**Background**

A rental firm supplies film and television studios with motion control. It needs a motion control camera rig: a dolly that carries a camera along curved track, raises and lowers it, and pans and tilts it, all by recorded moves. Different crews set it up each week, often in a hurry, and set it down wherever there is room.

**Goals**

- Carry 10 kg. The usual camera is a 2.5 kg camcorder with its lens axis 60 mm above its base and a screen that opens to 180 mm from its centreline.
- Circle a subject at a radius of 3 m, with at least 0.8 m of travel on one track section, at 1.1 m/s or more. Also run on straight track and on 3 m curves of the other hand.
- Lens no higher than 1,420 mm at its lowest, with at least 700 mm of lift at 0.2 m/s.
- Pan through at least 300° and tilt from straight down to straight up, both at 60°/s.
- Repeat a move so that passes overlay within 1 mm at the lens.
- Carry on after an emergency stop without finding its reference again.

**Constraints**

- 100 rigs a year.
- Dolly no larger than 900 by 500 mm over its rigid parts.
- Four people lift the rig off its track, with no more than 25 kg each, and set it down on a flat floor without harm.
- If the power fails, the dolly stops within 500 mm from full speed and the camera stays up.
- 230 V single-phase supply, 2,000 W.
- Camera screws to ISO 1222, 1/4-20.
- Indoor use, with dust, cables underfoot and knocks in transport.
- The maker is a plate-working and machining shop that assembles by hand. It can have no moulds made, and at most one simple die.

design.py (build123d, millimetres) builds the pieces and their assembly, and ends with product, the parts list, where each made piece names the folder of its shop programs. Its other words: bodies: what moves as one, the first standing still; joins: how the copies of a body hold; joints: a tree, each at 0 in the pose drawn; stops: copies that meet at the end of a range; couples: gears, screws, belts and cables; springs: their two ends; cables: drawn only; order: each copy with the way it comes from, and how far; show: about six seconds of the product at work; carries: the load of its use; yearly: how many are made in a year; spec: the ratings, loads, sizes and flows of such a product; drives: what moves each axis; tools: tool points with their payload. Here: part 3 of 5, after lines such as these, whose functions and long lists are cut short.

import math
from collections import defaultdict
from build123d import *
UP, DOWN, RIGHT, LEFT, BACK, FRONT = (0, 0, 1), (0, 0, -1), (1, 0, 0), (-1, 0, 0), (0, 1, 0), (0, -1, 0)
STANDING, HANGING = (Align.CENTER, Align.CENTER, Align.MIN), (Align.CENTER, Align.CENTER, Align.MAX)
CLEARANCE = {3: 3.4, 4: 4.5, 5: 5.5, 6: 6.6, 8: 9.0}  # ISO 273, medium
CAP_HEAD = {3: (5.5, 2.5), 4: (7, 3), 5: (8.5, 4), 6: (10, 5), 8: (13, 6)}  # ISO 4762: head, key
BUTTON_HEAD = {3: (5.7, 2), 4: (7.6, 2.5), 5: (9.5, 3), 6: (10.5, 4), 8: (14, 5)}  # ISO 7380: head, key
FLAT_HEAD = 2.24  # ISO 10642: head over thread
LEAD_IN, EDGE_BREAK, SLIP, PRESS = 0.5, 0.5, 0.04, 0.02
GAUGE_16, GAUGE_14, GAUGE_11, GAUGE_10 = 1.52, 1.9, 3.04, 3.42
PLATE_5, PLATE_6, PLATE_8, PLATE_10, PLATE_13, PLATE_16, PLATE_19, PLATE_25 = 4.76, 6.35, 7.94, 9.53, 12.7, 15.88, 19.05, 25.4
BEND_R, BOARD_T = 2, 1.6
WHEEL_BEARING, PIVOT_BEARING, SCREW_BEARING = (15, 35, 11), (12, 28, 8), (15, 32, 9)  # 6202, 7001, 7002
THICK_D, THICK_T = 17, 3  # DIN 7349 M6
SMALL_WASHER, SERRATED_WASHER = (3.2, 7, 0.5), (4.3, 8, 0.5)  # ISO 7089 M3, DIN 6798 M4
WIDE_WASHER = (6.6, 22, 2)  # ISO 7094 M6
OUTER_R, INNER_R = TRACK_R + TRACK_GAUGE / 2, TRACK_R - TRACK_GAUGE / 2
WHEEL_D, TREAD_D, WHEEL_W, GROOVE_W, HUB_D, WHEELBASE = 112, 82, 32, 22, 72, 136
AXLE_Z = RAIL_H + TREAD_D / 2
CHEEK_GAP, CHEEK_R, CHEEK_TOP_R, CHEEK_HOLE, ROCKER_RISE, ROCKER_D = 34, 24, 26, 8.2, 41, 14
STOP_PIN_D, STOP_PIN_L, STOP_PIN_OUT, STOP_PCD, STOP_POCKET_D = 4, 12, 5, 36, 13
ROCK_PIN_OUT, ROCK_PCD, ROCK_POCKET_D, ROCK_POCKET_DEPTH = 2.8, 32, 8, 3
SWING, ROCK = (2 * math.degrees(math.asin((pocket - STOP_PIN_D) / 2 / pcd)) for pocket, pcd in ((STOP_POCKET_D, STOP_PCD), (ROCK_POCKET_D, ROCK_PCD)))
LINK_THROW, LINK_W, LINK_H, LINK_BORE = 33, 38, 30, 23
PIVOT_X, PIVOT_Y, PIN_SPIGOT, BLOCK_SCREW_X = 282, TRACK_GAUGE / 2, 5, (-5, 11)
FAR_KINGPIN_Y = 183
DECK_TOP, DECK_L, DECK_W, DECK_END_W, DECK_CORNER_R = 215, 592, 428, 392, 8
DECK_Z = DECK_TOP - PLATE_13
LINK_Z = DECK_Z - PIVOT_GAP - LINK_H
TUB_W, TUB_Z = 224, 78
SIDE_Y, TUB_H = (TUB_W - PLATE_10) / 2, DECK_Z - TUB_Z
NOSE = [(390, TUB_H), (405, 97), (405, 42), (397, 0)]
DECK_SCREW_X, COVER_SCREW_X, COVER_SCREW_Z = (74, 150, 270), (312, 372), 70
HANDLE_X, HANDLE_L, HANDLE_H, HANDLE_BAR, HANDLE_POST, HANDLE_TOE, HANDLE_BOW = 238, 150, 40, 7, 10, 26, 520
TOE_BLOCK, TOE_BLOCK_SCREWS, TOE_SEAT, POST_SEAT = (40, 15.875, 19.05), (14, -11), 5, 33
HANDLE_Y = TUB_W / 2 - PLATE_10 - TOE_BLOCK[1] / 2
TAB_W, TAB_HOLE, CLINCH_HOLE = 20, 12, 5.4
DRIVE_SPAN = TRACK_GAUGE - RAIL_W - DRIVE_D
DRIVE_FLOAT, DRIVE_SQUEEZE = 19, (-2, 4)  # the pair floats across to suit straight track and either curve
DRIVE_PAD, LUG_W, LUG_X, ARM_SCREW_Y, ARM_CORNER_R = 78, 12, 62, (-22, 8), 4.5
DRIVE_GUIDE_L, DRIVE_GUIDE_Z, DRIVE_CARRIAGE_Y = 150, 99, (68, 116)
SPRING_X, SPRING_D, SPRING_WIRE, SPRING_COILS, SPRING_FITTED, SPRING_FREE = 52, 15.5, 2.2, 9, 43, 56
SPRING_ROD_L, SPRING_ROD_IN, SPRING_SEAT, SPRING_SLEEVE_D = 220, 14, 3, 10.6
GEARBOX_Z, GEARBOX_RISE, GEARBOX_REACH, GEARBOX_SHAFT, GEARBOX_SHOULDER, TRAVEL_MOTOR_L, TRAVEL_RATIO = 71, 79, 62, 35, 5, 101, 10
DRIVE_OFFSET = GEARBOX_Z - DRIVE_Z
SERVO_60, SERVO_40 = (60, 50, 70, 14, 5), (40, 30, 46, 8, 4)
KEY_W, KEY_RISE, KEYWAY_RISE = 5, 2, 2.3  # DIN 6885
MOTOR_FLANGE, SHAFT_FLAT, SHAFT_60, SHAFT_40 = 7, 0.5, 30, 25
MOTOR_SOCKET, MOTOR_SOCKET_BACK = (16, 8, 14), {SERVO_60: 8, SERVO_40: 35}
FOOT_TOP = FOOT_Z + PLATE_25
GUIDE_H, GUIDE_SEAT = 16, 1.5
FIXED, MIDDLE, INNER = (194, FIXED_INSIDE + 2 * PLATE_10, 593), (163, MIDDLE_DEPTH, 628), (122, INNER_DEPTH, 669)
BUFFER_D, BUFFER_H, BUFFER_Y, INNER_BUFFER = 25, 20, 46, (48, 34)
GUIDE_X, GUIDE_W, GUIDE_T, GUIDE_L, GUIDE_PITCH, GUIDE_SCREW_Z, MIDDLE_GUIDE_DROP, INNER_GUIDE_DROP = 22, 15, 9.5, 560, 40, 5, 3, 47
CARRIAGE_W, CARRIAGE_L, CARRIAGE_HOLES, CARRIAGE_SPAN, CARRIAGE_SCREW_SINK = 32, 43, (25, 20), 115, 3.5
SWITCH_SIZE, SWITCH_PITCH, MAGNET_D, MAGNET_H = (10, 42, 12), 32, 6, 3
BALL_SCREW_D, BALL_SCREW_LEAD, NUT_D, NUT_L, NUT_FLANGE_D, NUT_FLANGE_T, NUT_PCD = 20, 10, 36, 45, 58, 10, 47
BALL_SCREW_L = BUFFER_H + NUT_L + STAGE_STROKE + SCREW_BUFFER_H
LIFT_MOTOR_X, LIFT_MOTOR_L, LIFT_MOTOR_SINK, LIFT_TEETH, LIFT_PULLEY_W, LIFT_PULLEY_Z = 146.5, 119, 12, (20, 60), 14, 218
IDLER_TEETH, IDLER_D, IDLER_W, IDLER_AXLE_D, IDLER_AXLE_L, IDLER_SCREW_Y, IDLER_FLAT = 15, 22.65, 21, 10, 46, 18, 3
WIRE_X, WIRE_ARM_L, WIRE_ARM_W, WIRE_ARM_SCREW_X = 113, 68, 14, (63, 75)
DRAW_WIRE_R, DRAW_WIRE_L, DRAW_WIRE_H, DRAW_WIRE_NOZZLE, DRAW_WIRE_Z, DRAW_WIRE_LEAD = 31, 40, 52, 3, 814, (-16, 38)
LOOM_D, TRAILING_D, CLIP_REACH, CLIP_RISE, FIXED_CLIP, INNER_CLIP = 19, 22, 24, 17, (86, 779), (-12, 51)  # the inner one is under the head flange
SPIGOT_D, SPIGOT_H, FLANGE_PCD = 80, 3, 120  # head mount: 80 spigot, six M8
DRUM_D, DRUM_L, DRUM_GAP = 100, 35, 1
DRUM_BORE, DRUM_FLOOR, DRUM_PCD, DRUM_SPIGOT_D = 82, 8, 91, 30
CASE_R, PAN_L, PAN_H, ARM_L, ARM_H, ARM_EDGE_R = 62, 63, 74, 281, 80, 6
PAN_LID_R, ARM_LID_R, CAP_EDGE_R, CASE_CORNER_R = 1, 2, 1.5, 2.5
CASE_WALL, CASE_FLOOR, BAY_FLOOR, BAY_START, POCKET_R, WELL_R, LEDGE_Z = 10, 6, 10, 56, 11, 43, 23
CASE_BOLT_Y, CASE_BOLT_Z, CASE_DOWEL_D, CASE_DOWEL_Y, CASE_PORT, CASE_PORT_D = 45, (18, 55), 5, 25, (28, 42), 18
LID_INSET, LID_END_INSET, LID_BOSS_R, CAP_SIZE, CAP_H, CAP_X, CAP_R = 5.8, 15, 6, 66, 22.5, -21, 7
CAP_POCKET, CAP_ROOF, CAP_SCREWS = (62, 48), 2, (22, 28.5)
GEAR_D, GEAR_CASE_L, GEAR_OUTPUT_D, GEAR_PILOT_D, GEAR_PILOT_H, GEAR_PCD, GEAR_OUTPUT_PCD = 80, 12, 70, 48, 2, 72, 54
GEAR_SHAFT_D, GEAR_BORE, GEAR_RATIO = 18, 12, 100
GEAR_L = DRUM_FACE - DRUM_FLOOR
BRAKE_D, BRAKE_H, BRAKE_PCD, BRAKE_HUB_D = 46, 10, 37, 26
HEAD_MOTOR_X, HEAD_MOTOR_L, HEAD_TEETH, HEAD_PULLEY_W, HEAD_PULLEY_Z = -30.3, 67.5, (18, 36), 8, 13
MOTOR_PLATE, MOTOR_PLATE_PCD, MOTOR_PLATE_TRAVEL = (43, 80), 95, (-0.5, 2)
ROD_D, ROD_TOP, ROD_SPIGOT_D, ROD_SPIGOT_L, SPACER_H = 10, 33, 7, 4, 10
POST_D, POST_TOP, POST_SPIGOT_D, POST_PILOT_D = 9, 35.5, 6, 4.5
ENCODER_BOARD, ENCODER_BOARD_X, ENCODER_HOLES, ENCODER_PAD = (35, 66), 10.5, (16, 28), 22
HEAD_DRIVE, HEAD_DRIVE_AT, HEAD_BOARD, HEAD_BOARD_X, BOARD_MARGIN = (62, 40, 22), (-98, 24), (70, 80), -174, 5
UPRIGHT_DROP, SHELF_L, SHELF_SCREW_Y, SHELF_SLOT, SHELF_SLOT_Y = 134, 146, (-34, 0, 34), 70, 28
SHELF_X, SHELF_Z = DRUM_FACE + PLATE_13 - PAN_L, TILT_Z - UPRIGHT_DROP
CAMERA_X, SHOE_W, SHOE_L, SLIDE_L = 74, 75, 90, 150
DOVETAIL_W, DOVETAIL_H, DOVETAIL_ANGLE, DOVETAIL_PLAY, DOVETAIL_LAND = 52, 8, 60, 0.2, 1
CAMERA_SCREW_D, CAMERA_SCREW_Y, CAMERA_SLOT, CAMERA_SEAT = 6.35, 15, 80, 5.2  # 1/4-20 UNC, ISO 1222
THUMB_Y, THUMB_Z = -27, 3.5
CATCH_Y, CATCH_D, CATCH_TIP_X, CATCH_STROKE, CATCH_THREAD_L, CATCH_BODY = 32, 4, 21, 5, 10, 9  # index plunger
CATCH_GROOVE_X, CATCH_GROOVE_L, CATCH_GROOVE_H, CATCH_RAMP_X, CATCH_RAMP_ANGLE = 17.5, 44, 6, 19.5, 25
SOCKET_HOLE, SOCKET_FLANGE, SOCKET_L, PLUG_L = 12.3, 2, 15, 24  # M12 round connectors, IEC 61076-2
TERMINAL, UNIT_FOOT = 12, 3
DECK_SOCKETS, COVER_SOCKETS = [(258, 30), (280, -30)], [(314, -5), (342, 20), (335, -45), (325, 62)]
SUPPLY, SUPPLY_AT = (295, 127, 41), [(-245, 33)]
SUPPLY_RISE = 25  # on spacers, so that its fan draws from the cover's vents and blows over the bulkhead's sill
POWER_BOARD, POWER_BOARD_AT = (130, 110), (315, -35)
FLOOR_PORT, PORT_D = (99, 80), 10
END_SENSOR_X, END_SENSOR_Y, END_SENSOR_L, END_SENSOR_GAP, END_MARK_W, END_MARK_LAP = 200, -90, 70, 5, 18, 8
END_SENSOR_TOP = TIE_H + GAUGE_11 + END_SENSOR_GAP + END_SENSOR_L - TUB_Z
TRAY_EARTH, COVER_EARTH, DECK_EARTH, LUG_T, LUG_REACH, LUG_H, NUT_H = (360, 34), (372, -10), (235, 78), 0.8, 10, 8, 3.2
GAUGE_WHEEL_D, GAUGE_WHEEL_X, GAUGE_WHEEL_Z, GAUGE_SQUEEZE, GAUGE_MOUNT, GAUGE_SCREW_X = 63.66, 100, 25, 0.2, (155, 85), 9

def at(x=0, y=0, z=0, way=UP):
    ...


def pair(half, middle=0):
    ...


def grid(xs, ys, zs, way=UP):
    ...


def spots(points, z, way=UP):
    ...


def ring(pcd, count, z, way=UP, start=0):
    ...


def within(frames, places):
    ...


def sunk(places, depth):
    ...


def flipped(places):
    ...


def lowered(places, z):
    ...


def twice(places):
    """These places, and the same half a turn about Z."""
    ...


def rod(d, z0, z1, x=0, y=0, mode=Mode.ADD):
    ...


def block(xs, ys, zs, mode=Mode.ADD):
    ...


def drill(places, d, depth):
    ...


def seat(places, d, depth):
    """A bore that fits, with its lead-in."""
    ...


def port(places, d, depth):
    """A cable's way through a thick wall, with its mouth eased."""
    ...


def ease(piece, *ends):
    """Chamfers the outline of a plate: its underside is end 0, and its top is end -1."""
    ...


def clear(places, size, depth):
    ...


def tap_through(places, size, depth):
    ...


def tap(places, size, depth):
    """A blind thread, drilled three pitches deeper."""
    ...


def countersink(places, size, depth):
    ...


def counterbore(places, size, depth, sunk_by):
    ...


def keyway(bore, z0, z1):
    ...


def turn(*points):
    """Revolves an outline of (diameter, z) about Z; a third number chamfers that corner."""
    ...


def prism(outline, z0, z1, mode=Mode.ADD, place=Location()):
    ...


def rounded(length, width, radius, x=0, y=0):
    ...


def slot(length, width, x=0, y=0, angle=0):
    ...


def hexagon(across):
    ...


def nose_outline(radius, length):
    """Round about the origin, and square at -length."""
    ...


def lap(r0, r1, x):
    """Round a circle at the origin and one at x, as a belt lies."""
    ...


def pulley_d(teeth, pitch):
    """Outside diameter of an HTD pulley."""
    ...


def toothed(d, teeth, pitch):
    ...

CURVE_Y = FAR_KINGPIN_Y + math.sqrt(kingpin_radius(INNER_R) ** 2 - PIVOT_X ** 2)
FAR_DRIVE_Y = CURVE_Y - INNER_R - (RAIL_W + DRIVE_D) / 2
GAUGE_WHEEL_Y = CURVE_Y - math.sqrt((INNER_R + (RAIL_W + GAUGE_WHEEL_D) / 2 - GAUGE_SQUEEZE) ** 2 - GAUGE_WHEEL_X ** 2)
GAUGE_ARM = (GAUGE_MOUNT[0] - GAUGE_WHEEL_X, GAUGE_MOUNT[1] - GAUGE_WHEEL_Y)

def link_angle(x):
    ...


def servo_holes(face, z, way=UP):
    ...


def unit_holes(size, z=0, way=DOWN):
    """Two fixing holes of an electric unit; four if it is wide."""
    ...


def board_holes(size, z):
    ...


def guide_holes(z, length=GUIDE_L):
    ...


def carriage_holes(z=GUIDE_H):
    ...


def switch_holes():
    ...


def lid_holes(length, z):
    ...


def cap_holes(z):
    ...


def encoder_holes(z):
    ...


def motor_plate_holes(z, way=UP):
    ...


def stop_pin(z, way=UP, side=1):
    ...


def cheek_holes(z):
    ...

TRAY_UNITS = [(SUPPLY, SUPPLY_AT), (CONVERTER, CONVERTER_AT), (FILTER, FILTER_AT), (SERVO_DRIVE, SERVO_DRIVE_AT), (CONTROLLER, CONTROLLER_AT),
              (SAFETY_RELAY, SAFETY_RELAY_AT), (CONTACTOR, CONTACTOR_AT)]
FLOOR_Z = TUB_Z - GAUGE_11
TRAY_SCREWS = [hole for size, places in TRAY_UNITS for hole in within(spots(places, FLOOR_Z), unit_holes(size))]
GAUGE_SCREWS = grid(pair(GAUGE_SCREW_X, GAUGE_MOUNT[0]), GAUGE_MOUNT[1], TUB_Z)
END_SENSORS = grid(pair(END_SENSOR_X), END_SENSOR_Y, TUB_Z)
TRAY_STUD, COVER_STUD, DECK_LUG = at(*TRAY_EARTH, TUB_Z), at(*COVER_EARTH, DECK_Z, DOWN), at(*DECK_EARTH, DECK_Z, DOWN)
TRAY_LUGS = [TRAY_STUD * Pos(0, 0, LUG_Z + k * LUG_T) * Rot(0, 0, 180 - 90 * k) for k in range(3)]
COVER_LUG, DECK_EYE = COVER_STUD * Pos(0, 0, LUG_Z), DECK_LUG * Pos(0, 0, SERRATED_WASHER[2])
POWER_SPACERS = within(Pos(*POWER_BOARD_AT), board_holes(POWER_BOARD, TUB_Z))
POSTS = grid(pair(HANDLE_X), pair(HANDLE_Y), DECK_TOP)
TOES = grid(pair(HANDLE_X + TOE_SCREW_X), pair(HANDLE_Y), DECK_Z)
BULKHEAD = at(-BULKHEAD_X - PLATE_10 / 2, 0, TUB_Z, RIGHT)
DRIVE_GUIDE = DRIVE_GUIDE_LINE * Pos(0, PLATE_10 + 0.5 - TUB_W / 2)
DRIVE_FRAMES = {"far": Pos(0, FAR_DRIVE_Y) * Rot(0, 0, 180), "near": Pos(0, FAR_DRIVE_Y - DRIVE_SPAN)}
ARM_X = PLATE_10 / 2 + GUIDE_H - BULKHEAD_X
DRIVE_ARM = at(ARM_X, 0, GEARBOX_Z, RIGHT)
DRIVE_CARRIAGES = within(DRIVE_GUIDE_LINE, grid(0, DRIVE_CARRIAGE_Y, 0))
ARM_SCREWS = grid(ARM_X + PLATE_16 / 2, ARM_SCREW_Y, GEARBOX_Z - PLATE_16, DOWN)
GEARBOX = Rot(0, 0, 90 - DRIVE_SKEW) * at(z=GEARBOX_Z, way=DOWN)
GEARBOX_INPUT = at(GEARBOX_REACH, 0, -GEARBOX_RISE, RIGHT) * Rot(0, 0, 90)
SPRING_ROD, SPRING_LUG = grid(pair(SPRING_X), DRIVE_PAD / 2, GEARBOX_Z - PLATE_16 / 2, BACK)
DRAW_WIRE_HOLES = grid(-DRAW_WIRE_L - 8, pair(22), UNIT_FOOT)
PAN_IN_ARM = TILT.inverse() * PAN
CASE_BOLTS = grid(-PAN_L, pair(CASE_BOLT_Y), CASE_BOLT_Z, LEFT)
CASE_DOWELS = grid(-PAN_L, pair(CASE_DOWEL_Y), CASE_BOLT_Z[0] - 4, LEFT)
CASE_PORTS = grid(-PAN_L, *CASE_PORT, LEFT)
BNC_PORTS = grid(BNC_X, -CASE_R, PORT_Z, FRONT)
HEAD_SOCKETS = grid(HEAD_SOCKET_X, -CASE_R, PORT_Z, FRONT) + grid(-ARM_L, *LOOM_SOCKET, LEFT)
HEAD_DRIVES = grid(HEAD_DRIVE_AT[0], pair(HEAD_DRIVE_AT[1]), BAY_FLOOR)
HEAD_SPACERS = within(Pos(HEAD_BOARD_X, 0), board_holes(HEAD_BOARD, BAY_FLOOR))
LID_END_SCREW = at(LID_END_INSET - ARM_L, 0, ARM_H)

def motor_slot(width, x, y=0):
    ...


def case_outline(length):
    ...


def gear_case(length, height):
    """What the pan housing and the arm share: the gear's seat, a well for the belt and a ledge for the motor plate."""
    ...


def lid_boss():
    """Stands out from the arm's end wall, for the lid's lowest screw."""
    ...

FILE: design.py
def make_arm():
    bay = ARM_L - CASE_WALL - BAY_START
    with BuildPart() as piece:
        prism(nose_outline(CASE_R, ARM_L), 0, ARM_H - PLATE_5)
        fillet(piece.edges().group_by(Axis.Z)[0].sort_by(Axis.X)[1:], ARM_EDGE_R)
        prism(case_outline(ARM_L), 0, ARM_H - PLATE_5, Mode.INTERSECT)
        ease(piece, -1)
        gear_case(ARM_L, ARM_H)
        prism(rounded(bay, 2 * (CASE_R - CASE_WALL), POCKET_R, -BAY_START - bay / 2), BAY_FLOOR, LEDGE_Z, Mode.SUBTRACT)
        prism(lid_boss(), BAY_FLOOR, ARM_H - PLATE_5)
        tap(sunk([LID_END_SCREW], PLATE_5), 4, 9)
        clear(within(PAN_IN_ARM, flipped(CASE_BOLTS)), 6, BAY_FLOOR)
        seat(within(PAN_IN_ARM, flipped(CASE_DOWELS)), CASE_DOWEL_D + 0.03, BAY_FLOOR)
        port(within(PAN_IN_ARM, flipped(CASE_PORTS)), CASE_PORT_D, BAY_FLOOR)
        tap(within(HEAD_DRIVES, unit_holes(HEAD_DRIVE, 0, UP)) + HEAD_SPACERS, 3, 6)
        tap_through(BNC_PORTS, 10, CASE_WALL)
        tap_through(HEAD_SOCKETS[:2], 12, CASE_WALL)
        tap_through(HEAD_SOCKETS[2:], 16, CASE_WALL)
    return piece.part


def lid(length, edge, end_screws=()):
    with BuildPart() as piece:
        prism(case_outline(length), 0, PLATE_5)
        fillet(piece.edges().group_by(Axis.Z)[-1], edge)
        ease(piece, 0)
        prism(rounded(*CAP_POCKET, 5, CAP_X), 0, PLATE_5, Mode.SUBTRACT)
        countersink(lid_holes(length, PLATE_5), 3, PLATE_5)
        clear(cap_holes(0), 3, PLATE_5)
        if end_screws:
            clear(end_screws, 4, PLATE_5)
    return piece.part


def make_pan_lid():
    return lid(PAN_L, PAN_LID_R)


def make_arm_lid():
    return lid(ARM_L, ARM_LID_R, lowered([LID_END_SCREW], ARM_H - PLATE_5))


def make_motor_cap():
    with BuildPart() as piece:
        prism(rounded(CAP_SIZE, CAP_SIZE, CAP_R, CAP_X), 0, CAP_H)
        fillet(piece.edges().group_by(Axis.Z)[-1], CAP_EDGE_R)
        prism(rounded(*CAP_POCKET, 5, CAP_X), 0, CAP_H - CAP_ROOF, Mode.SUBTRACT)
        tap(cap_holes(0), 3, 7)
    return piece.part


def make_motor_plate():
    """Covers half the well, so that the belt stays in view; it slides in its slots to take the belt and to tension it."""
    with BuildPart() as piece:
        prism(rounded(*MOTOR_PLATE, 4, HEAD_MOTOR_X), 0, GAUGE_10)
        for place in motor_plate_holes(0):
            prism(motor_slot(CLEARANCE[4], place.position.X, place.position.Y), 0, GAUGE_10, Mode.SUBTRACT)
        drill([at(HEAD_MOTOR_X, 0, GAUGE_10)], SERVO_40[1] + 0.3, GAUGE_10)
        tap_through(within(Pos(HEAD_MOTOR_X, 0), servo_holes(SERVO_40, GAUGE_10)), 4, GAUGE_10)
    return piece.part


# Cradle
def make_upright():
    """The face toward the camera is on top."""
    with BuildPart() as piece:
        prism(nose_outline(DRUM_D / 2, UPRIGHT_DROP), 0, PLATE_13)
        seat([at(way=DOWN)], DRUM_SPIGOT_D, SPIGOT_H + 5)
        clear(ring(DRUM_PCD, 6, 0, DOWN, 30), 4, PLATE_13)
        counterbore(grid(PLATE_13 / 2 - UPRIGHT_DROP, SHELF_SCREW_Y, 0, DOWN), 5, PLATE_13, 5.5)
    return piece.part


def make_shelf():
    with BuildPart() as piece:
        with BuildSketch() as outline:
            Rectangle(SHELF_L, DRUM_D, align=(Align.MIN, Align.CENTER))
            fillet(outline.vertices().group_by(Axis.X)[-1], 8)
            for y in pair(SHELF_SLOT_Y):
                add(slot(SHELF_SLOT, CLEARANCE[6], CAMERA_X - SHELF_X, y), mode=Mode.SUBTRACT)  # for balance
        extrude(amount=PLATE_13)
        tap(grid(0, SHELF_SCREW_Y, PLATE_13 / 2, LEFT), 5, 15)
    return piece.part


def dovetail_run(height):
    return height / math.tan(math.radians(DOVETAIL_ANGLE))


def make_camera_shoe():
    half, floor = DOVETAIL_W / 2, PLATE_16 - DOVETAIL_H
    mouth = half - dovetail_run(DOVETAIL_H)
    with BuildPart() as piece:
        prism(rounded(SHOE_W, SHOE_L, 5), 0, PLATE_16)
        with BuildSketch(Plane.XZ):
            Polygon((-half, floor), (half, floor), (mouth, PLATE_16), (-mouth, PLATE_16), align=None)
        extrude(amount=SHOE_L, both=True, mode=Mode.SUBTRACT)
        tap_through(grid(0, pair(SHELF_SLOT_Y), floor), 6, floor)
        for y, size in ((THUMB_Y, 5), (CATCH_Y, 6)):
            tap_through([at(SHOE_W / 2, y, floor + THUMB_Z, RIGHT)], size, SHOE_W / 2 - mouth)
    return piece.part


def catch_groove():
    width = DOVETAIL_W / 4
    return rounded(width, CATCH_GROOVE_L, 3, CATCH_GROOVE_X + width / 2, CATCH_Y)


def make_camera_slide():
    """The ramp at its leading corner pushes the catch back, which then drops into the groove and stops it both ways."""
    half = DOVETAIL_W / 2 - DOVETAIL_PLAY
    toe = half - dovetail_run(DOVETAIL_LAND)
    side = [(toe, 0), (toe, DOVETAIL_LAND), (half - dovetail_run(PLATE_13), PLATE_13)]
    with BuildPart() as piece:
        with BuildSketch(Plane.XZ):
            Polygon(*side, *[(-x, z) for x, z in side[::-1]], align=None)
        extrude(amount=SLIDE_L / 2, both=True)
        prism(slot(CAMERA_SLOT, CLEARANCE[6], angle=90), 0, PLATE_13, Mode.SUBTRACT)
        prism(slot(CAMERA_SLOT, 14, angle=90), 0, CAMERA_SEAT, Mode.SUBTRACT)
        prism(catch_groove(), 0, CATCH_GROOVE_H, Mode.SUBTRACT)
        with BuildSketch():
            run = (half - CATCH_RAMP_X) / math.tan(math.radians(CATCH_RAMP_ANGLE))
            Polygon((CATCH_RAMP_X, SLIDE_L / 2), (half, SLIDE_L / 2 - run), (half, SLIDE_L / 2), align=None)
        extrude(amount=PLATE_13, mode=Mode.SUBTRACT)
    return piece.part


# Boards
def bare_board(size, holes, x=0, d=3.2):
    prism(rounded(*size, 2, x), 0, BOARD_T)
    drill(holes, d, BOARD_T)


def make_power_board():
    with BuildPart() as piece:
        bare_board(POWER_BOARD, board_holes(POWER_BOARD, BOARD_T))
    return piece.part


def make_head_board():
    with BuildPart() as piece:
        bare_board(HEAD_BOARD, board_holes(HEAD_BOARD, BOARD_T))
    return piece.part


def make_encoder_board():
    with BuildPart() as piece:
        bare_board(ENCODER_BOARD, encoder_holes(BOARD_T), ENCODER_BOARD_X, POST_PILOT_D)
    return piece.part


# Standard parts
def make_screw(kind, size, length):
    tip = [(0, -length), (size, -length, size / 10)]
    with BuildPart() as piece:
        if kind == "cap":
            (head, key), top = CAP_HEAD[size], size
            turn(*tip, (size, 0), (head, 0), (head, top, size / 10), (0, top))
        elif kind == "flat":
            head, key, top = FLAT_HEAD * size, BUTTON_HEAD[size][1], 0
            turn(*tip, (size, (size - head) / 2), (head, 0), (0, 0))
        elif kind == "button":
            (head, key), top = BUTTON_HEAD[size], 0.55 * size
            with BuildSketch(Plane.XZ):
                with BuildLine():
                    shank = Polyline((0.65 * key, top), (0, top), (0, -length), (size / 2, -length), (size / 2, 0), (head / 2, 0), (head / 2, size / 12))
                    RadiusArc(shank @ 0, shank @ 1, 0.7 * head)
                make_face()
            revolve(axis=Axis.Z)
        else:
            key, top = size / 2, 0
            turn(*tip, (size, 0), (0, 0))
        prism(hexagon(key), top - 0.4 * size, top, Mode.SUBTRACT)
    return piece.part


def make_ring(bore, outside, width):
    with BuildPart() as piece:
        rod(outside, 0, width)
        rod(bore, 0, width, mode=Mode.SUBTRACT)
    return piece.part


def make_inner_ring(bore, outside, width):
    return make_ring(bore, bore + 0.32 * (outside - bore), width)


def make_outer_ring(bore, outside, width):
    """With its balls and seals, which lie a little under the faces."""
    race, lip = bore + 0.32 * (outside - bore) + 0.06, outside - 0.32 * (outside - bore)
    with BuildPart() as piece:
        turn((race, 0.3), (lip, 0.3), (lip, 0), (outside, 0), (outside, width), (lip, width), (lip, width - 0.3), (race, width - 0.3))
    return piece.part


def make_dowel(d, length):
    with BuildPart() as piece:
        turn((0, 0), (d, 0, d / 10), (d, length, d / 10), (0, length))
    return piece.part


def make_magnet():
    with BuildPart() as piece:
        rod(MAGNET_D, 0, MAGNET_H)
    return piece.part


def make_nut(size, across, height):
    with BuildPart() as piece:
        prism(hexagon(across), 0, height)
        tap_through([at(z=height)], size, height)
    return piece.part


def make_lock_nut():  # ISO 7040 M8
    with BuildPart() as piece:
        prism(hexagon(13), 0, 6.8)
        turn((0, 6.8), (12.2, 6.8), (10.4, 9.2), (0, 9.2))
        tap_through([at(z=9.2)], 8, 9.2)
    return piece.part


def make_spring_rod():
    with BuildPart() as piece:
        turn((0, -SPRING_ROD_L), (8, -SPRING_ROD_L, 0.6), (8, 0), (0, 0))
    return piece.part

def make_clinch_nut():
    with BuildPart() as piece:
        turn((4, -0.9), (CLINCH_HOLE, -0.9), (CLINCH_HOLE, 0), (7.9, 0), (7.9, 2), (4, 2))
    return piece.part


def make_board_spacer():
    with BuildPart() as piece:
        prism(hexagon(5.5), 0, SPACER_H)
        rod(3, -4, 0)
        tap_through([at(z=SPACER_H)], 3, 7)
    return piece.part


def make_supply_spacer():
    with BuildPart() as piece:
        prism(hexagon(7), 0, SUPPLY_RISE)
        rod(4, -6, 0)
        tap_through([at(z=SUPPLY_RISE)], 4, 8)
    return piece.part


def make_buffer():
    with BuildPart() as piece:
        rod(BUFFER_D, 0, BUFFER_H)
        rod(6, -9, 0)
    return piece.part


def make_grommet(bore, wall):
    with BuildPart() as piece:
        lip, top = PORT_D + 3, wall + 1.5
        turn((bore, -1.5), (PORT_D - 0.5, -1.5), (PORT_D + 1.5, 0), (PORT_D, 0), (PORT_D, wall), (lip, wall), (lip, top, 1), (bore, top))
    return piece.part


def make_blind_grommet():
    with BuildPart() as piece:
        turn((0, -GAUGE_16 - 2), (SOCKET_HOLE - 0.5, -GAUGE_16 - 2), (SOCKET_HOLE + 1.5, -GAUGE_16), (SOCKET_HOLE, -GAUGE_16), (SOCKET_HOLE, 0), (18, 0), (18, 2, 1), (0, 2))
    return piece.part


def make_catch_body():  # its spring is left off
    bore, top = CATCH_D + SLIP, CATCH_STROKE + 2
    with BuildPart() as piece:
        turn((bore, -CATCH_THREAD_L), (6, -CATCH_THREAD_L, LEAD_IN), (6, 0), (bore, 0))
        prism(hexagon(8), 0, CATCH_BODY)
        rod(bore, 0, CATCH_BODY, mode=Mode.SUBTRACT)
        rod(5.6, 1, top, mode=Mode.SUBTRACT)
    return piece.part


def make_catch_pin():
    tip = CATCH_TIP_X - SHOE_W / 2
    with BuildPart() as piece:
        turn((0, tip), (CATCH_D, tip, 0.4), (CATCH_D, CATCH_BODY), (8, CATCH_BODY), (8, CATCH_BODY + 4), (12, CATCH_BODY + 6), (12, 2 * CATCH_BODY, 1), (0, 2 * CATCH_BODY))
        rod(5.5, 1, 2)
    return piece.part


def make_key():
    with BuildPart() as piece:
        Box(KEY_W, KEY_W, LIFT_PULLEY_W - 2, align=STANDING)
    return piece.part


def make_thumb_screw(size, length):  # DIN 464
    neck, top = 1.5 * size, 2 * size + 1.5
    with BuildPart() as piece:
        turn((0, -length), (size, -length, size / 10), (size, 0), (2 * size, 0), (2 * size, neck), (4 * size, neck, LEAD_IN), (4 * size, top, LEAD_IN), (0, top))
    return piece.part


def make_camera_screw():
    with BuildPart() as piece:
        turn((0, -12), (CAMERA_SCREW_D, -12, LEAD_IN), (CAMERA_SCREW_D, 0), (12, 0), (12, 4, LEAD_IN), (0, 4))
        prism(hexagon(4), 1, 4, Mode.SUBTRACT)
    return piece.part


# Motors and gearing
def square_body(face, z0, z1, flange):
    """A square case whose corners are cut back above the flange, to reach the screws."""
    side, _, pcd, _, screw = face
    prism(rounded(side, side, 3), z0, z1)
    relief = side / 2 - pcd / 2 / math.sqrt(2) + CAP_HEAD[screw][0] / 2 + 0.7
    for x in pair(side / 2):
        for y in pair(side / 2):
            prism(rounded(2 * relief, 2 * relief, 3, x, y), z0 + flange, z1, Mode.SUBTRACT)


def make_motor(face, length, side=-1):
    """A servo's case with its stator, encoder and (on the 60 frame) brake; the shaft points to -Z, and the socket to this side of Y."""
    _, pilot, _, shaft, screw = face
    with BuildPart() as piece:
        square_body(face, 0, length, MOTOR_FLANGE)
        rod(pilot, -2.5, 0)
        with Locations((0, side * (face[0] + MOTOR_SOCKET[1]) / 2, length - MOTOR_SOCKET_BACK[face])):
            Box(*MOTOR_SOCKET)
        rod(shaft + 0.06, -2.5, length - 20, mode=Mode.SUBTRACT)
        rod(face[0] / 2 + 1, 11.9, length / 2 + 0.1, mode=Mode.SUBTRACT)
        clear(servo_holes(face, MOTOR_FLANGE), screw, MOTOR_FLANGE)
    return piece.part


def make_rotor(face, length, shaft_l):
    shaft = face[3]
    with BuildPart() as piece:
        rod(shaft, -shaft_l, length - 21)
        rod(face[0] / 2, 12, length / 2)
        if shaft > 10:
            block((0, shaft / 2 + KEY_RISE), pair(KEY_W / 2), (1 - shaft_l, -9))
        else:
            block(pair(shaft), (shaft / 2 - SHAFT_FLAT, shaft), (-shaft_l, -4), Mode.SUBTRACT)
    return piece.part


def make_gearbox():
    """A bevel stage and a planetary one; the output points along Z, and the motor lies along X."""
    side, pilot, _, _, screw = SERVO_60
    with BuildPart() as piece:
        rod(side - 2, -GEARBOX_RISE, 0)
        prism(rounded(side, side, 3), -12, 0)
        prism(rounded(side, side, 3), -GEARBOX_REACH - side / 2, 0, place=GEARBOX_INPUT)
        rod(pilot, 0, 3)
        rod(20.06, -GEARBOX_RISE, 3, mode=Mode.SUBTRACT)
        rod(40.06, -34.1, -13.9, mode=Mode.SUBTRACT)
        for d, depth in ((pilot, 4), (26.06, 40.1), (10.06, GEARBOX_REACH)):
            drill([GEARBOX_INPUT], d, depth)
        drill(sunk([GEARBOX_INPUT], 33.9), 40.06, 6.2)
        tap_through(servo_holes(SERVO_60, 0) + within(GEARBOX_INPUT, servo_holes(SERVO_60, 0)), screw, 12)
    return piece.part


def make_gearbox_input():
    """The origin is on the motor's face."""
    with BuildPart() as piece:
        rod(26, -34, -5)
        rod(40, -40, -34)
        rod(10, 1 - GEARBOX_REACH, -40)
        rod(SERVO_60[3], -32, 0, mode=Mode.SUBTRACT)
        keyway(SERVO_60[3], -32, 0)
    return piece.part


def make_gearbox_shaft():
    shaft = SERVO_60[3]
    with BuildPart() as piece:
        rod(40, -34, -14)
        rod(20, 5.1 - GEARBOX_RISE, GEARBOX_SHOULDER)
        rod(shaft, 0, GEARBOX_SHAFT)
        block((0, shaft / 2 + KEY_RISE), pair(KEY_W / 2), (8, GEARBOX_SHAFT - 2))
        tap_through([at(z=GEARBOX_SHAFT)], 6, 16)
    return piece.part


def make_pulley(teeth, pitch, width, bore, flanged=False, boss=0):
    """An HTD pulley, with a set screw toward +Y if it has no boss; those of 5 mm pitch have a keyway."""
    d = pulley_d(teeth, pitch)
    with BuildPart() as piece:
        prism(toothed(d, teeth, pitch), 0, width)
        if flanged:
            rod(d + pitch, 0, 0.8)
            rod(d + pitch, width - 0.8, width)
        if boss:
            rod(BALL_SCREW_D, width, width + boss)
        rod(bore, 0, width + boss, mode=Mode.SUBTRACT)
        if pitch == 5:
            keyway(bore, 0, width + boss)
        if not boss:
            tap_through([at(0, d / 2, width / 2, BACK)], 3, d / 2)
    return piece.part


def make_belt(d0, d1, x, thickness, width):  # teeth left off
    with BuildPart() as piece:
        prism(lap(d0 / 2 + thickness, d1 / 2 + thickness, x), *pair(width / 2))
        prism(lap(d0 / 2, d1 / 2, x), *pair(width / 2), Mode.SUBTRACT)
    return piece.part


def make_ball_screw():
    """The origin is on the shoulder that stands on the bearings."""
    journal, end = SCREW_BEARING[0], LIFT_PULLEY_Z - FOOT_TOP
    with BuildPart() as piece:
        turn((0, end - 9), (12, end - 9, LEAD_IN), (12, end + 2), (journal, end + 2, LEAD_IN), (journal, 0), (BALL_SCREW_D, 0),
             (BALL_SCREW_D, BALL_SCREW_L, 1), (0, BALL_SCREW_L))
        block((journal / 2 + KEY_RISE - KEY_W, journal), pair(KEY_W / 2), (end + 2, end + LIFT_PULLEY_W), Mode.SUBTRACT)
        tap_through([at(z=BALL_SCREW_L)], 6, 14)
    return piece.part


def make_ball_nut():
    with BuildPart() as piece:
        bore = BALL_SCREW_D + 0.06
        turn((bore, -NUT_FLANGE_T), (NUT_FLANGE_D, -NUT_FLANGE_T), (NUT_FLANGE_D, 0), (NUT_D, 0), (NUT_D, NUT_L, 1), (bore, NUT_L))
        tap_through(ring(NUT_PCD, 4, 0, start=45), 5, NUT_FLANGE_T)
    return piece.part


def guide_bar(play, ys, mode):
    half = GUIDE_W / 2 + play
    block(pair(half - 1.2), ys, (0, GUIDE_T + play), mode)
    block(pair(half), ys, (0, 5.5 + play), mode)
    block(pair(half), ys, (8 - play, GUIDE_T + play), mode)


def make_guide_rail(length):
    with BuildPart() as piece:
        guide_bar(0, (0, length), Mode.ADD)
        counterbore(guide_holes(GUIDE_T, length), 3, GUIDE_T, GUIDE_T - GUIDE_SCREW_Z)
    return piece.part


def make_carriage():
    with BuildPart() as piece:
        block(pair(CARRIAGE_W / 2), pair(CARRIAGE_L / 2), (4, GUIDE_H))
        guide_bar(0.02, pair(CARRIAGE_L), Mode.SUBTRACT)
        tap_through(carriage_holes(), 3, 5.5)
    return piece.part


def make_idler():
    half = IDLER_W / 2
    with BuildPart() as piece:
        prism(toothed(IDLER_D, IDLER_TEETH, 5), -half, half)
        rod(IDLER_D + 2.35, -half, 1.5 - half)
        rod(IDLER_D + 2.35, half - 1.5, half)
        rod(IDLER_AXLE_D + 0.02, -half, half, mode=Mode.SUBTRACT)
    return piece.part


def make_gear_case():
    """Circular spline and the crossed roller bearing's outer ring."""
    with BuildPart() as piece:
        bore = GEAR_SHAFT_D + 0.06
        turn((bore, GEAR_PILOT_H), (GEAR_PILOT_D, GEAR_PILOT_H), (GEAR_PILOT_D, 0), (GEAR_D, 0), (GEAR_D, -GEAR_CASE_L - 8), (GEAR_OUTPUT_D + 0.06, -GEAR_CASE_L - 8),
             (GEAR_OUTPUT_D + 0.06, -GEAR_CASE_L), (46, -GEAR_CASE_L), (46, -3), (bore, -3))
        tap_through(ring(GEAR_PCD, 6, 0, start=30), 4, 9)
        tap_through(ring(BRAKE_PCD, 3, GEAR_PILOT_H), 3, 5)
    return piece.part


def make_gear_output():
    """Flexspline and output flange."""
    with BuildPart() as piece:
        bore = GEAR_SHAFT_D + 0.06
        turn((bore, -GEAR_L), (GEAR_OUTPUT_D, -GEAR_L, LEAD_IN), (GEAR_OUTPUT_D, -GEAR_CASE_L - 0.1), (45.8, -GEAR_CASE_L - 0.1), (45.8, -3.5), (44, -3.5),
             (44, -GEAR_CASE_L - 4), (bore, -GEAR_CASE_L - 4))
        tap_through(ring(GEAR_OUTPUT_PCD, 6, -GEAR_L, DOWN), 4, 9)
    return piece.part


def make_wave_generator():
    top = HEAD_PULLEY_Z + HEAD_PULLEY_W
    with BuildPart() as piece:
        turn((GEAR_BORE, 2 - GEAR_L), (GEAR_SHAFT_D, 2 - GEAR_L), (GEAR_SHAFT_D, -11), (43.8, -11), (43.8, -3.1), (GEAR_SHAFT_D, -3.1), (GEAR_SHAFT_D, top, LEAD_IN), (GEAR_BORE, top))
        block(pair(GEAR_SHAFT_D), (GEAR_SHAFT_D / 2 - SHAFT_FLAT, GEAR_SHAFT_D), (GEAR_PILOT_H + 1, top), Mode.SUBTRACT)
    return piece.part


def make_brake():
    with BuildPart() as piece:
        rod(BRAKE_D, 0, BRAKE_H)
        drill([at(z=BRAKE_H)], BRAKE_HUB_D + 0.4, BRAKE_H)
        countersink(ring(BRAKE_PCD, 3, BRAKE_H), 3, BRAKE_H)
    return piece.part


def make_brake_disc():
    with BuildPart() as piece:
        rod(BRAKE_HUB_D, 0, BRAKE_H)
        drill([at(z=BRAKE_H)], GEAR_SHAFT_D, BRAKE_H)
        block(pair(5), (GEAR_SHAFT_D / 2 - SHAFT_FLAT, GEAR_SHAFT_D / 2 + 1), (0, BRAKE_H))
    return piece.part


# Electric units
def make_unit(size, screw=4):
    """A cased unit with a terminal strip along the top at its +X end."""
    length, width, height = size
    with BuildPart() as piece:
        prism(rounded(length, width, 2), 0, height)
        block((length / 2 - TERMINAL, length), pair(width), (height - TERMINAL, height), Mode.SUBTRACT)
        block((length / 2 - TERMINAL, length / 2), pair(width / 2 - 3), (height - TERMINAL, height - 2))
        tap_through(unit_holes(size), screw, 8)
    return piece.part


def make_footed_unit(size):
    """A cased unit with a foot at each end."""
    length, width, height = size
    with BuildPart() as piece:
        prism(rounded(length, width, 2), 0, UNIT_FOOT)
        prism(rounded(length - 22, width, 2), 0, height)
        clear(unit_holes(size), 3, UNIT_FOOT)
    return piece.part


def make_socket(d=12):  # contacts and key left off
    with BuildPart() as piece:
        turn((0, -SOCKET_L), (d, -SOCKET_L, LEAD_IN), (d, 0), (d + 4, 0), (d + 4, SOCKET_FLANGE), (d, SOCKET_FLANGE), (d, SOCKET_FLANGE + 7, LEAD_IN),
             (d - 4, SOCKET_FLANGE + 7), (d - 4, SOCKET_FLANGE), (0, SOCKET_FLANGE))
    return piece.part


def make_plug(d=12):  # the flexible part of its moulded boot is left off
    with BuildPart() as piece:
        turn((d, 0), (d + 4, 0, LEAD_IN), (d + 4, 11, LEAD_IN), (d + 1, 11), (d + 1, 17), (d - 4, PLUG_L), (0, PLUG_L), (0, 8), (d, 8))
    return piece.part


def make_earth_lug():
    with BuildPart() as piece:
        rod(8, 0, LUG_T)
        block((0, LUG_REACH), pair(1.8), (0, LUG_T))
        rod(4, 0, LUG_H, LUG_REACH)
        drill([at(z=LUG_T)], 4.3, LUG_T)
    return piece.part


def make_socket_cap():
    with BuildPart() as piece:
        turn((12, 0), (16, 0), (16, 10, 1), (0, 10), (0, 8), (12, 8))
    return piece.part


def make_bnc_socket():
    with BuildPart() as piece:
        turn((0, -SOCKET_L), (10, -SOCKET_L, LEAD_IN), (10, 0), (15, 0), (15, 2, LEAD_IN), (9.6, 2), (9.6, 12), (8, 12), (8, 3), (0, 3))
    return piece.part


def make_stop_button():
    with BuildPart() as piece:
        turn((0, -48), (20, -48), (20, -22), (22, -22), (22, 0), (32, 0), (32, 14, 1), (24, 14), (24, 24), (44, 24), (44, 38), (0, 38))
        fillet(piece.edges().group_by(Axis.Z)[-1], 7)
    return piece.part


def make_end_sensor():
    with BuildPart() as piece:
        rod(12, END_SENSOR_TOP - END_SENSOR_L, END_SENSOR_TOP)
    return piece.part


def make_limit_switch():
    with BuildPart() as piece:
        Box(*SWITCH_SIZE, align=STANDING)
        tap_through(switch_holes(), 4, 8)
    return piece.part


def make_draw_wire_encoder():
    with BuildPart() as piece:
        prism(nose_outline(DRAW_WIRE_R, DRAW_WIRE_L), 0, DRAW_WIRE_H)
        prism(rounded(30, 2 * DRAW_WIRE_R, 3, -DRAW_WIRE_L), 0, UNIT_FOOT)
        with Locations(at(0, 0, WIRE_X - FIXED[0] / 2, RIGHT)):
            Cylinder(4, DRAW_WIRE_R + DRAW_WIRE_NOZZLE, align=STANDING)
        clear(DRAW_WIRE_HOLES, 4, UNIT_FOOT)
    return piece.part


def make_wire_stud():
    with BuildPart() as piece:
        turn((0, -15), (5.5, -15, 1), (5.5, -6), (3.5, -6), (3.5, -2), (7, -2), (7, 0), (4, 0), (4, 6.5, 0.4), (0, 6.5))
    return piece.part


def make_gauge_encoder():
    """A measuring wheel's encoder on its sprung arm; the origin is on the wheel's axis, level with the mounting face."""
    x, y = GAUGE_ARM
    low = GAUGE_WHEEL_Z + 13 - FLOOR_Z
    with BuildPart() as piece:
        rod(40, low, -4)
        prism(slot(math.hypot(x, y), 18, x / 2, y / 2, math.degrees(math.atan2(y, x))), -18, -6)
        prism(rounded(30, 20, 5, x, y), -20, 0)
        rod(8.06, low, low + 15, mode=Mode.SUBTRACT)
        tap_through(grid(pair(GAUGE_SCREW_X, x), y, 0), 4, 9)
    return piece.part


def make_gauge_wheel():
    with BuildPart() as piece:
        turn((0, 0), (GAUGE_WHEEL_D, 0, 1), (GAUGE_WHEEL_D, 10, 1), (16, 10), (16, 12.9), (8, 12.9), (8, 27), (0, 27))
    return piece.part


def make_clip(bore):
    """A lined P-clip; the origin is under its screw."""
    with BuildPart() as piece:
        block(pair(7), (-7, CLIP_REACH), (0, 2))
        block(pair(7), pair(3, CLIP_REACH), (0, CLIP_RISE - bore / 2 - 0.5))
        with Locations(at(0, CLIP_REACH, CLIP_RISE, RIGHT)):
            Cylinder(bore / 2 + 2, 14)
            Cylinder(bore / 2, 14, mode=Mode.SUBTRACT)
        clear([at(z=2)], 4, 2)
    return piece.part


def make_camcorder():
    """The payload, lens toward -Y; the origin is under its base, midway between the screw holes."""
    ahead = at(way=FRONT)
    with BuildPart() as piece:
        prism(rounded(96, 104, 18, 0, 58), -150, 40, place=ahead)  # body
        prism(rounded(72, 150, 8, 0, 15), 0, 10)  # base
        with Locations(at(0, -40, 60, FRONT)):
            Cylinder(41, 82, align=STANDING)  # lens
        prism(rounded(130, 94, 18, 0, 58), 120, 165, place=ahead)  # hood
        loft([ahead * Pos(0, 58, z) * rounded(w, h, r).face() for z, w, h, r in ((135, 80, 62, 5), (165, 124, 88, 15))], mode=Mode.SUBTRACT)
        drill([at(0, -135, 60, FRONT)], 56, 8)
        prism(rounded(44, 52, 14, -60, 68), -70, 50, place=ahead)  # grip
        prism(rounded(40, 30, 12, -36, 100), -60, 20, place=ahead)  # zoom rocker
        for y in (-72, 110):
            prism(rounded(34, 34, 8, 16, y), 85, 150)  # handle posts
        prism(rounded(30, 26, 9, 16, 152), -135, 90, place=ahead)  # handle
        prism(rounded(46, 36, 16, 3, 155), 75, 142, place=ahead)  # microphone
        prism(rounded(42, 62, 7, 25, 165), -195, -105, place=ahead)  # viewfinder
        prism(Pos(-32, 136) * Rot(0, 0, 22) * rounded(52, 32, 5), 50, 112, place=ahead)  # sound inputs
        prism(rounded(30, 18, 3, -6, 142), 60, 100, place=ahead)
        prism(slot(24, 12, -52, 158, 115), 78, 102, place=ahead)  # microphone holder
        with Locations(at(-73, -90, 173, FRONT)):
            Cylinder(17, 28)
            Cylinder(13, 28, mode=Mode.SUBTRACT)
        prism(rounded(50, 11, 2, 50, 148), 60, 118, place=ahead)  # screen's hinge
        prism(rounded(26, 22, 4, 76, 158), 100, 116, place=ahead)
        prism(rounded(94, 54, 3, 132, 160), 102, 116, place=ahead)  # screen
        tap_through(grid(0, pair(CAMERA_SCREW_Y), 0, DOWN), CAMERA_SCREW_D, 7)
    return piece.part


# Where each copy stands, what it moves with, and when it is fitted
PLACES, BODIES, JOINS = defaultdict(list), defaultdict(list), []
JOINTS, COUPLES, STOPS, SPRINGS, DRIVES = [], [], [], [], []
SCREW_KINDS = {"Cap": ("ISO4762", "blackened steel"), "Flat": ("ISO10642", "blackened steel"), "Button": ("ISO7380", "blackened steel"),
               "Bright": ("ISO7380", "stainless steel"), "Set": ("ISO4026", "blackened steel")}
SCREWS = {}
OFF_RAILS = {"travel.slide": 40}
RAIL_RADII = {"Outer rail-1": OUTER_R, "Inner rail-1": INNER_R}


def xyz(place, x=0, y=0, z=0):
    return [round(v, 3) for v in (place * Pos(x, y, z)).position]


def heading(place, way=UP):
    return [round(v, 6) for v in (place * Pos(*way)).position - place.position]


class Bench:
    """A group that is built aside, in its own frame."""

    def __init__(self, name, body, frame=Location()):
        self.name, self.body, self.frame, self.groups, self.steps = name, body, frame, [], []

    def copy(self, piece, place, body=None):
        PLACES[piece].append(self.frame * place)
        name = f"{piece}-{len(PLACES[piece])}"
        BODIES[body or self.body].append(name)
        return name

    def step(self, names, way, travel, **words):
        move = {"from": heading(self.frame, way), "travel": travel} if self.steps and not words else words
        self.steps.append({"put": names, **move})

    def put(self, piece, places=Location(), way=UP, travel=60, body=None, **words):
        several = isinstance(places, list)
        names = [self.copy(piece, place, body) for place in (places if several else [places])]
        self.step(names, way, travel, **words)
        return names if several else names[0]

    def unit(self, parts, place=Location(), way=UP, travel=60):
        """The fixed and moving parts of one bought unit, as (piece, body)."""
        names = [self.copy(piece, place, body) for piece, body in parts]
        self.step(names, way, travel)
        return names

    def along(self, piece, places, travel=30, body=None):
        """Copies that each come in along their own axis."""
        names, ways = [self.copy(piece, place, body) for place in places], defaultdict(list)
        for name, place in zip(names, places):
            ways[tuple(heading(place))].append(name)
        for way, together in ways.items():
            self.step(together, way, travel)
        return names

    def screw(self, kind, size, places, body=None, travel=None):
        piece, (standard, finish) = f"{kind} screw {size}", SCREW_KINDS[kind]
        SCREWS[piece] = {"bought": f"{standard} {size}", "finish": finish}
        return self.along(piece, places, travel or int(size.partition("x")[2]) + 2, body)

    def bearings(self, kind, width, place, housing, inner_body, outer_body=None):
        """A pair, pressed down to the shoulder at this place."""
        for k in range(2):
            parts = [(f"{kind} bearing outer", outer_body), (f"{kind} bearing inner", inner_body)]
            outer, _ = self.unit(parts, place * Pos(0, 0, k * width), heading(place), 40)
            JOINS.append([outer, housing, "press"])

    def take(self, groups, way=UP, travel=60, **words):
        groups = groups if isinstance(groups, list) else [groups]
        for group in groups:
            self.groups += [*group.groups, {"group": group.name, "steps": group.steps}]
        self.step(["@" + group.name for group in groups], way, travel, **words)


def hinge(name, on, place, moves=None, **words):
    JOINTS.append({"name": name, "type": "hinge", "on": on, "moves": moves or name, "at": xyz(place), "axis": heading(place), **words})


def slide(name, on, place, moves, limits, **words):
    hinge(name, on, place, moves, type="slide", range=list(limits), **words)


def follows(joint, drive, between, **words):
    COUPLES.append({"follows": joint, "drive": drive, "between": between, **words})


def build_wheel(name, bogie, frame, rail_copy):
    bench = Bench(name, name, frame)
    hub = bench.put("Wheel hub")
    tyre = bench.put("Wheel tyre")
    JOINS.append([tyre, hub, "glue"])
    bench.bearings("Wheel", WHEEL_BEARING[2], at(z=-WHEEL_BEARING[2]), hub, bogie)
    bench.put("Wheel axle", way=DOWN, body=bogie)
    bench.put("Axle spacer", at(z=WHEEL_BEARING[2]), body=bogie)
    hinge(name, bogie, frame)
    follows(name, "travel.turn", [tyre, rail_copy], friction=True, ratio=-RAIL_RADII[rail_copy] / (TREAD_D / 2))
    return bench


def build_corner(dolly, name, side, near):
    """A bogie on its kingpin, under a swing link or a fixed block."""
    x, y = (side * PIVOT_X, -PIVOT_Y) if near else (side * (PIVOT_X - LINK_THROW), FAR_KINGPIN_Y)
    swung, reverse = (link_angle(x), 0) if near else (0, 90 - 90 * side)
    frame = Pos(x, y, LINK_Z) * Rot(0, 0, swung + reverse)
    link, kingpin, bogie = f"{name} link" if near else "dolly", f"{name} kingpin", f"{name} bogie"
    centre = (frame * Pos(LINK_THROW, 0)).position
    steered = math.degrees(math.atan2(centre.X, CURVE_Y - centre.Y))
    tangent = Pos(centre.X, centre.Y, AXLE_Z) * Rot(0, 0, steered)
    across = tangent * at(way=FRONT)
    width = PIVOT_BEARING[2]
    # The rail sets link, kingpin and bogie; each turns between its stops by itself once the dolly is lifted off.
    if near:
        hinge(f"{name} float", "dolly", frame, link, range=pair(SWING, -swung), after=OFF_RAILS)
    hinge(f"{name} swivel", link, frame * Pos(LINK_THROW, 0, width), kingpin, range=pair(SWING, swung - steered), after=OFF_RAILS)
    hinge(f"{name} rock", kingpin, across * Pos(0, ROCKER_RISE), bogie, range=pair(ROCK), after=OFF_RAILS)

    bench = Bench(f"{name} corner", link, frame)
    housing = bench.put("Swing link" if near else "Kingpin block")
    pins = [Pos(LINK_THROW, 0) * stop_pin(0, DOWN)] + [stop_pin(LINK_H, UP, -side)] * near
    JOINS.extend([pin, housing, "press"] for pin in bench.along("Stop pin", sunk(pins, STOP_PIN_L - STOP_PIN_OUT)))
    bench.bearings("Pivot", width, at(LINK_THROW, 0, 2 * width, DOWN), housing, kingpin)
    if near:
        bench.bearings("Pivot", width, at(z=LINK_H - 2 * width), housing, "dolly")
        bench.put("Link pin", at(z=LINK_H - 2 * width), DOWN, body="dolly")
        bench.put("Link spacer", at(z=LINK_H), body="dolly")
    post = bench.put("Kingpin", frame.inverse() * tangent * Pos(0, 0, ROCKER_RISE) * Rot(0, 0, reverse), DOWN, body=kingpin)
    bench.put("Thick washer", at(LINK_THROW, 0, 2 * width), body=kingpin)
    bench.put("Wide washer", at(LINK_THROW, 0, 2 * width + THICK_T), body=kingpin)
    bench.screw("Cap", "M6x16", [at(LINK_THROW, 0, 2 * width + THICK_T + WIDE_WASHER[2])], kingpin)

    bench.frame, bench.body = across, bogie
    face = CHEEK_GAP / 2 + PLATE_6
    behind = flipped(cheek_holes(-face))
    bench.put("Rocker pin", at(y=ROCKER_RISE))
    pins = [at(0, ROCKER_RISE + ROCK_PCD / 2, way[2] * (CHEEK_GAP / 2 - 0.1), way) for way in (UP, DOWN)]
    JOINS.extend([pin, post, "press"] for pin in bench.along("Stop pin", sunk(pins, STOP_PIN_L - ROCK_PIN_OUT), body=kingpin))
    bench.put("Bogie cheek", at(z=-CHEEK_GAP / 2) * Rot(0, 180, 0), DOWN)
    bench.screw("Bright", "M8x16", behind[2:])
    for end, x in zip(("left", "right"), pair(WHEELBASE / 2)):
        bench.take(build_wheel(f"{name} {end} wheel", bogie, across * Pos(x, 0), "Outer rail-1" if near else "Inner rail-1"))
    bench.screw("Bright", "M8x16", behind[:2])
    bench.put("Bogie cheek", at(z=CHEEK_GAP / 2))
    bench.screw("Bright", "M8x16", cheek_holes(face))
    dolly.take(bench, DOWN, 160)


def build_drive(name, rail_copy):
    """A bulkhead, and on its guide a gearmotor with its wheel."""
    frame, drive, wheel, rotor = DRIVE_FRAMES[name], f"{name} drive", f"{name} drive wheel", f"{name} travel rotor"
    tread = Bench(wheel, wheel, frame * GEARBOX * Pos(0, 0, DRIVE_OFFSET))
    hub = tread.put("Drive hub")
    tyre = tread.put("Drive tyre", at(way=DOWN), DOWN)
    JOINS.append([tyre, hub, "glue"])

    gear = Bench(f"{name} gearmotor", drive, frame)
    gear.put("Gearbox plate", at(z=GEARBOX_Z - PLATE_16))
    gear.put("Drive arm", DRIVE_ARM)
    gear.screw("Cap", "M6x20", sunk(ARM_SCREWS, 7))
    gear.put("Carriage", DRIVE_CARRIAGES, LEFT)
    gear.screw("Cap", "M3x20", within(DRIVE_CARRIAGES, carriage_holes(GUIDE_H + PLATE_16)))
    _, shaft, pinion = parts = [gear.copy("Gearbox", GEARBOX), gear.copy("Gearbox shaft", GEARBOX, wheel), gear.copy("Gearbox input", GEARBOX * GEARBOX_INPUT, rotor)]
    gear.step(parts, UP, 60)
    gear.screw("Cap", "M5x20", within(GEARBOX, servo_holes(SERVO_60, PLATE_16 - 6)))
    tail = GEARBOX * GEARBOX_INPUT
    motor = gear.unit([("Travel motor", drive), ("Travel rotor", rotor)], tail, heading(tail))
    gear.screw("Cap", "M5x16", within(tail, servo_holes(SERVO_60, MOTOR_FLANGE)))
    gear.take(tread, DOWN)
    gear.along("Thick washer", [GEARBOX * at(z=GEARBOX_SHAFT + 1)], body=wheel)
    gear.screw("Cap", "M6x16", [GEARBOX * at(z=GEARBOX_SHAFT + 1 + THICK_T)], wheel)

    bench = Bench(drive, "dolly", Rot(*frame.orientation))
    bench.put("Bulkhead", BULKHEAD)
    bench.along("Drive guide", [DRIVE_GUIDE])
    bench.screw("Cap", "M3x10", within(DRIVE_GUIDE, guide_holes(GUIDE_SCREW_Z, DRIVE_GUIDE_L)))
    bench.take(gear, FRONT, 180)

    hinge(wheel, drive, frame * GEARBOX)
    hinge(rotor, drive, frame * tail)
    follows(wheel, "travel.turn", [tyre, rail_copy], friction=True)
    follows(rotor, wheel, [pinion, shaft], ratio=TRAVEL_RATIO, unit=True)
    # 0.64 N m x 10 x 0.9 on an 85 wheel is 135 N at 1.33 m/s. Moves take 97 N, and the drive's current limit is 115 N, or 85 in braking,
    # where the gearbox's losses add to it. The load's inertia is 14 times that of rotor and bevel stage.
    # With 10 kg at full height, a pair of bogies would lift at 250 N m; moves give 147, and the current limits 163 and, in braking, 149.
    # If the mains fails, the brakes stop the dolly with 183. A holding brake of this frame's usual 1.3 N m would derail it.
    DRIVES.append({"joint": "travel.turn", "by": motor, "rated": 290, "peak": 345, "speed": 24, "brake": True})
    return bench


def fit_spring_rods(bench):
    """Two springs push the drives apart with 147 N each, so the rails take their force and the dolly none of it.
    One nut sets it; the other holds the wheels 1 over the gauge on each side, from where the rails' crowns lead them in."""
    reach = DRIVE_SPAN - DRIVE_PAD
    for (name, frame), other in zip(DRIVE_FRAMES.items(), reversed(DRIVE_FRAMES)):
        body, line = f"{name} drive", frame * SPRING_ROD
        perch = line * Pos(0, 0, reach - SPRING_FITTED)
        pack = Bench(f"{name} spring", body)
        pack.put("Spring seat", perch)
        spring, = pack.along("Drive spring", [perch], 50)
        bench.take(pack, DOWN)
        bench.put("Lock nut M8", perch * at(z=-SPRING_SEAT, way=DOWN), DOWN, body=body)
        bench.along("Spring rod", [line * Pos(0, 0, SPRING_ROD_L - SPRING_ROD_IN)], SPRING_ROD_L + 20, body)
        stop, = bench.along("Lock nut M8", [line * Pos(0, 0, reach + LUG_W - DRIVE_SQUEEZE[0])], body=body)
        SPRINGS.append({"copy": spring, "from": [body, xyz(perch)], "to": [f"{other} drive", xyz(line, z=reach)]})
    floats = pair(DRIVE_FLOAT, DRIVE_SPAN / 2 - FAR_DRIVE_Y)
    slide("drive float", "dolly", at(-ARM_X, 0, DRIVE_GUIDE_Z, BACK), "far drive", floats, after=OFF_RAILS)
    slide("drive squeeze", "far drive", at(ARM_X, 0, DRIVE_GUIDE_Z, BACK), "near drive", DRIVE_SQUEEZE, after=OFF_RAILS)
    STOPS.append({"joint": "drive squeeze", "at": DRIVE_SQUEEZE[0], "between": [stop, "Gearbox plate-1"]})


def fit_board(bench, piece, place, spacers):
    bench.along("Board spacer", spacers)
    bench.put(piece, place, travel=80)
    bench.screw("Cap", "M3x6", sunk(spacers, -SPACER_H - BOARD_T))


def fit_sockets(bench, pieces, places, sheet, nut):
    for piece, place in zip(pieces, places):
        bench.along(piece, [place])
    bench.along(nut, within(places, [at(z=-sheet, way=DOWN)]), 16)


def fit_earth_stud(bench, place, sheet, lugs):
    """A bright screw with a serrated washer on the bare pad of each face, and the lugs between two nuts."""
    washer, behind = SERRATED_WASHER[2], flipped(sunk([place], sheet))
    bench.along("Serrated washer", behind + [place], 12)
    bench.screw("Bright", "M4x16", sunk(behind, -washer))
    bench.along("Earth nut", sunk([place], -washer), 16)
    for lug in lugs:
        bench.along("Earth lug", [lug], 12)
    top = sunk(lugs[-1:], -LUG_T)
    bench.along("Serrated washer", top, 12)
    bench.along("Earth nut", sunk(top, -washer), 12)


def build_supply():
    bench = Bench("power supply", "dolly", at(*SUPPLY_AT[0], TUB_Z + SUPPLY_RISE))
    bench.put("Power supply")
    bench.along("Supply spacer", unit_holes(SUPPLY), 8)
    return bench


def build_tray():
    bench = Bench("electronics tray", "dolly")
    bench.put("Floor tray", at(z=FLOOR_Z))
    bench.put("Grommet", at(*FLOOR_PORT, FLOOR_Z), travel=10)
    wheel = at(GAUGE_WHEEL_X, GAUGE_WHEEL_Y, GAUGE_WHEEL_Z)
    bench.step([bench.copy("Gauge encoder", at(GAUGE_WHEEL_X, GAUGE_WHEEL_Y, FLOOR_Z)), bench.copy("Gauge wheel", wheel, "gauge wheel")], DOWN, 30)
    bench.screw("Flat", "M4x10", GAUGE_SCREWS)
    fit_earth_stud(bench, TRAY_STUD, GAUGE_11, TRAY_LUGS)
    bench.along("End sensor", END_SENSORS, END_SENSOR_L)
    bench.along("Thin nut M12", END_SENSORS + within(END_SENSORS, [at(z=-GAUGE_11, way=DOWN)]), END_SENSOR_L)
    bench.take(build_supply())
    places = [place for size, points in TRAY_UNITS if size != SUPPLY for place in spots(points, TUB_Z)]
    units = ("Converter 24 V", "Converter 12 V", "Mains filter", *["Servo drive"] * 3, "Motion controller", "Safety relay", *["Contactor"] * 2)
    for piece, place in zip(units, places):
        bench.put(piece, place)
    bench.screw("Button", "M4x8", TRAY_SCREWS)
    fit_board(bench, "Power board", at(*POWER_BOARD_AT, TUB_Z + SPACER_H), POWER_SPACERS)
    hinge("gauge wheel", "dolly", wheel * Pos(0, 0, 20))
    follows("gauge wheel", "travel.turn", ["Gauge wheel-1", "Inner rail-1"], friction=True)
    return bench

def build_nose(piece, side):
    bench = Bench(piece.lower(), "dolly", Rot(0, 0, 90 - 90 * side))
    bench.put(piece, at(z=TUB_Z))
    if side > 0:
        fit_sockets(bench, ("Mains inlet", "Power socket", "Socket", "Socket"), spots(COVER_SOCKETS, DECK_Z + GAUGE_14), GAUGE_14, "Thin nut M12")
        fit_earth_stud(bench, COVER_STUD, GAUGE_14, [COVER_LUG])
    return bench


def close_ends(bench):
    """The end covers go on last: the leads between tray, chassis and column are plugged in through the open ends."""
    for piece, side in (("End cover", -1), ("Connector cover", 1)):
        bench.take(build_nose(piece, side), (side, 0, 0), 180)
    bench.screw("Button", "M4x10", twice(grid(COVER_SCREW_X, pair(SIDE_Y), DECK_Z + GAUGE_14) + grid(NOSE[1][0] + GAUGE_14, pair(SIDE_Y), TUB_Z + COVER_SCREW_Z, RIGHT)))
    bench.put("End handle", twice(grid(HANDLE_X, pair(HANDLE_Y, PLATE_16 / 2), DECK_TOP, FRONT)))
    bench.screw("Cap", "M4x40", sunk(POSTS, -POST_SEAT))
    bench.screw("Cap", "M4x14", sunk(TOES, -GAUGE_14 - TOE_SEAT))


def build_apron(name, piece, frame, holes):
    bench = Bench(name, "dolly", frame)
    sheet = bench.put(piece)
    JOINS.extend([nut, sheet, "press"] for nut in bench.along("Clinch nut", holes(-GAUGE_14, DOWN), 10))
    return bench
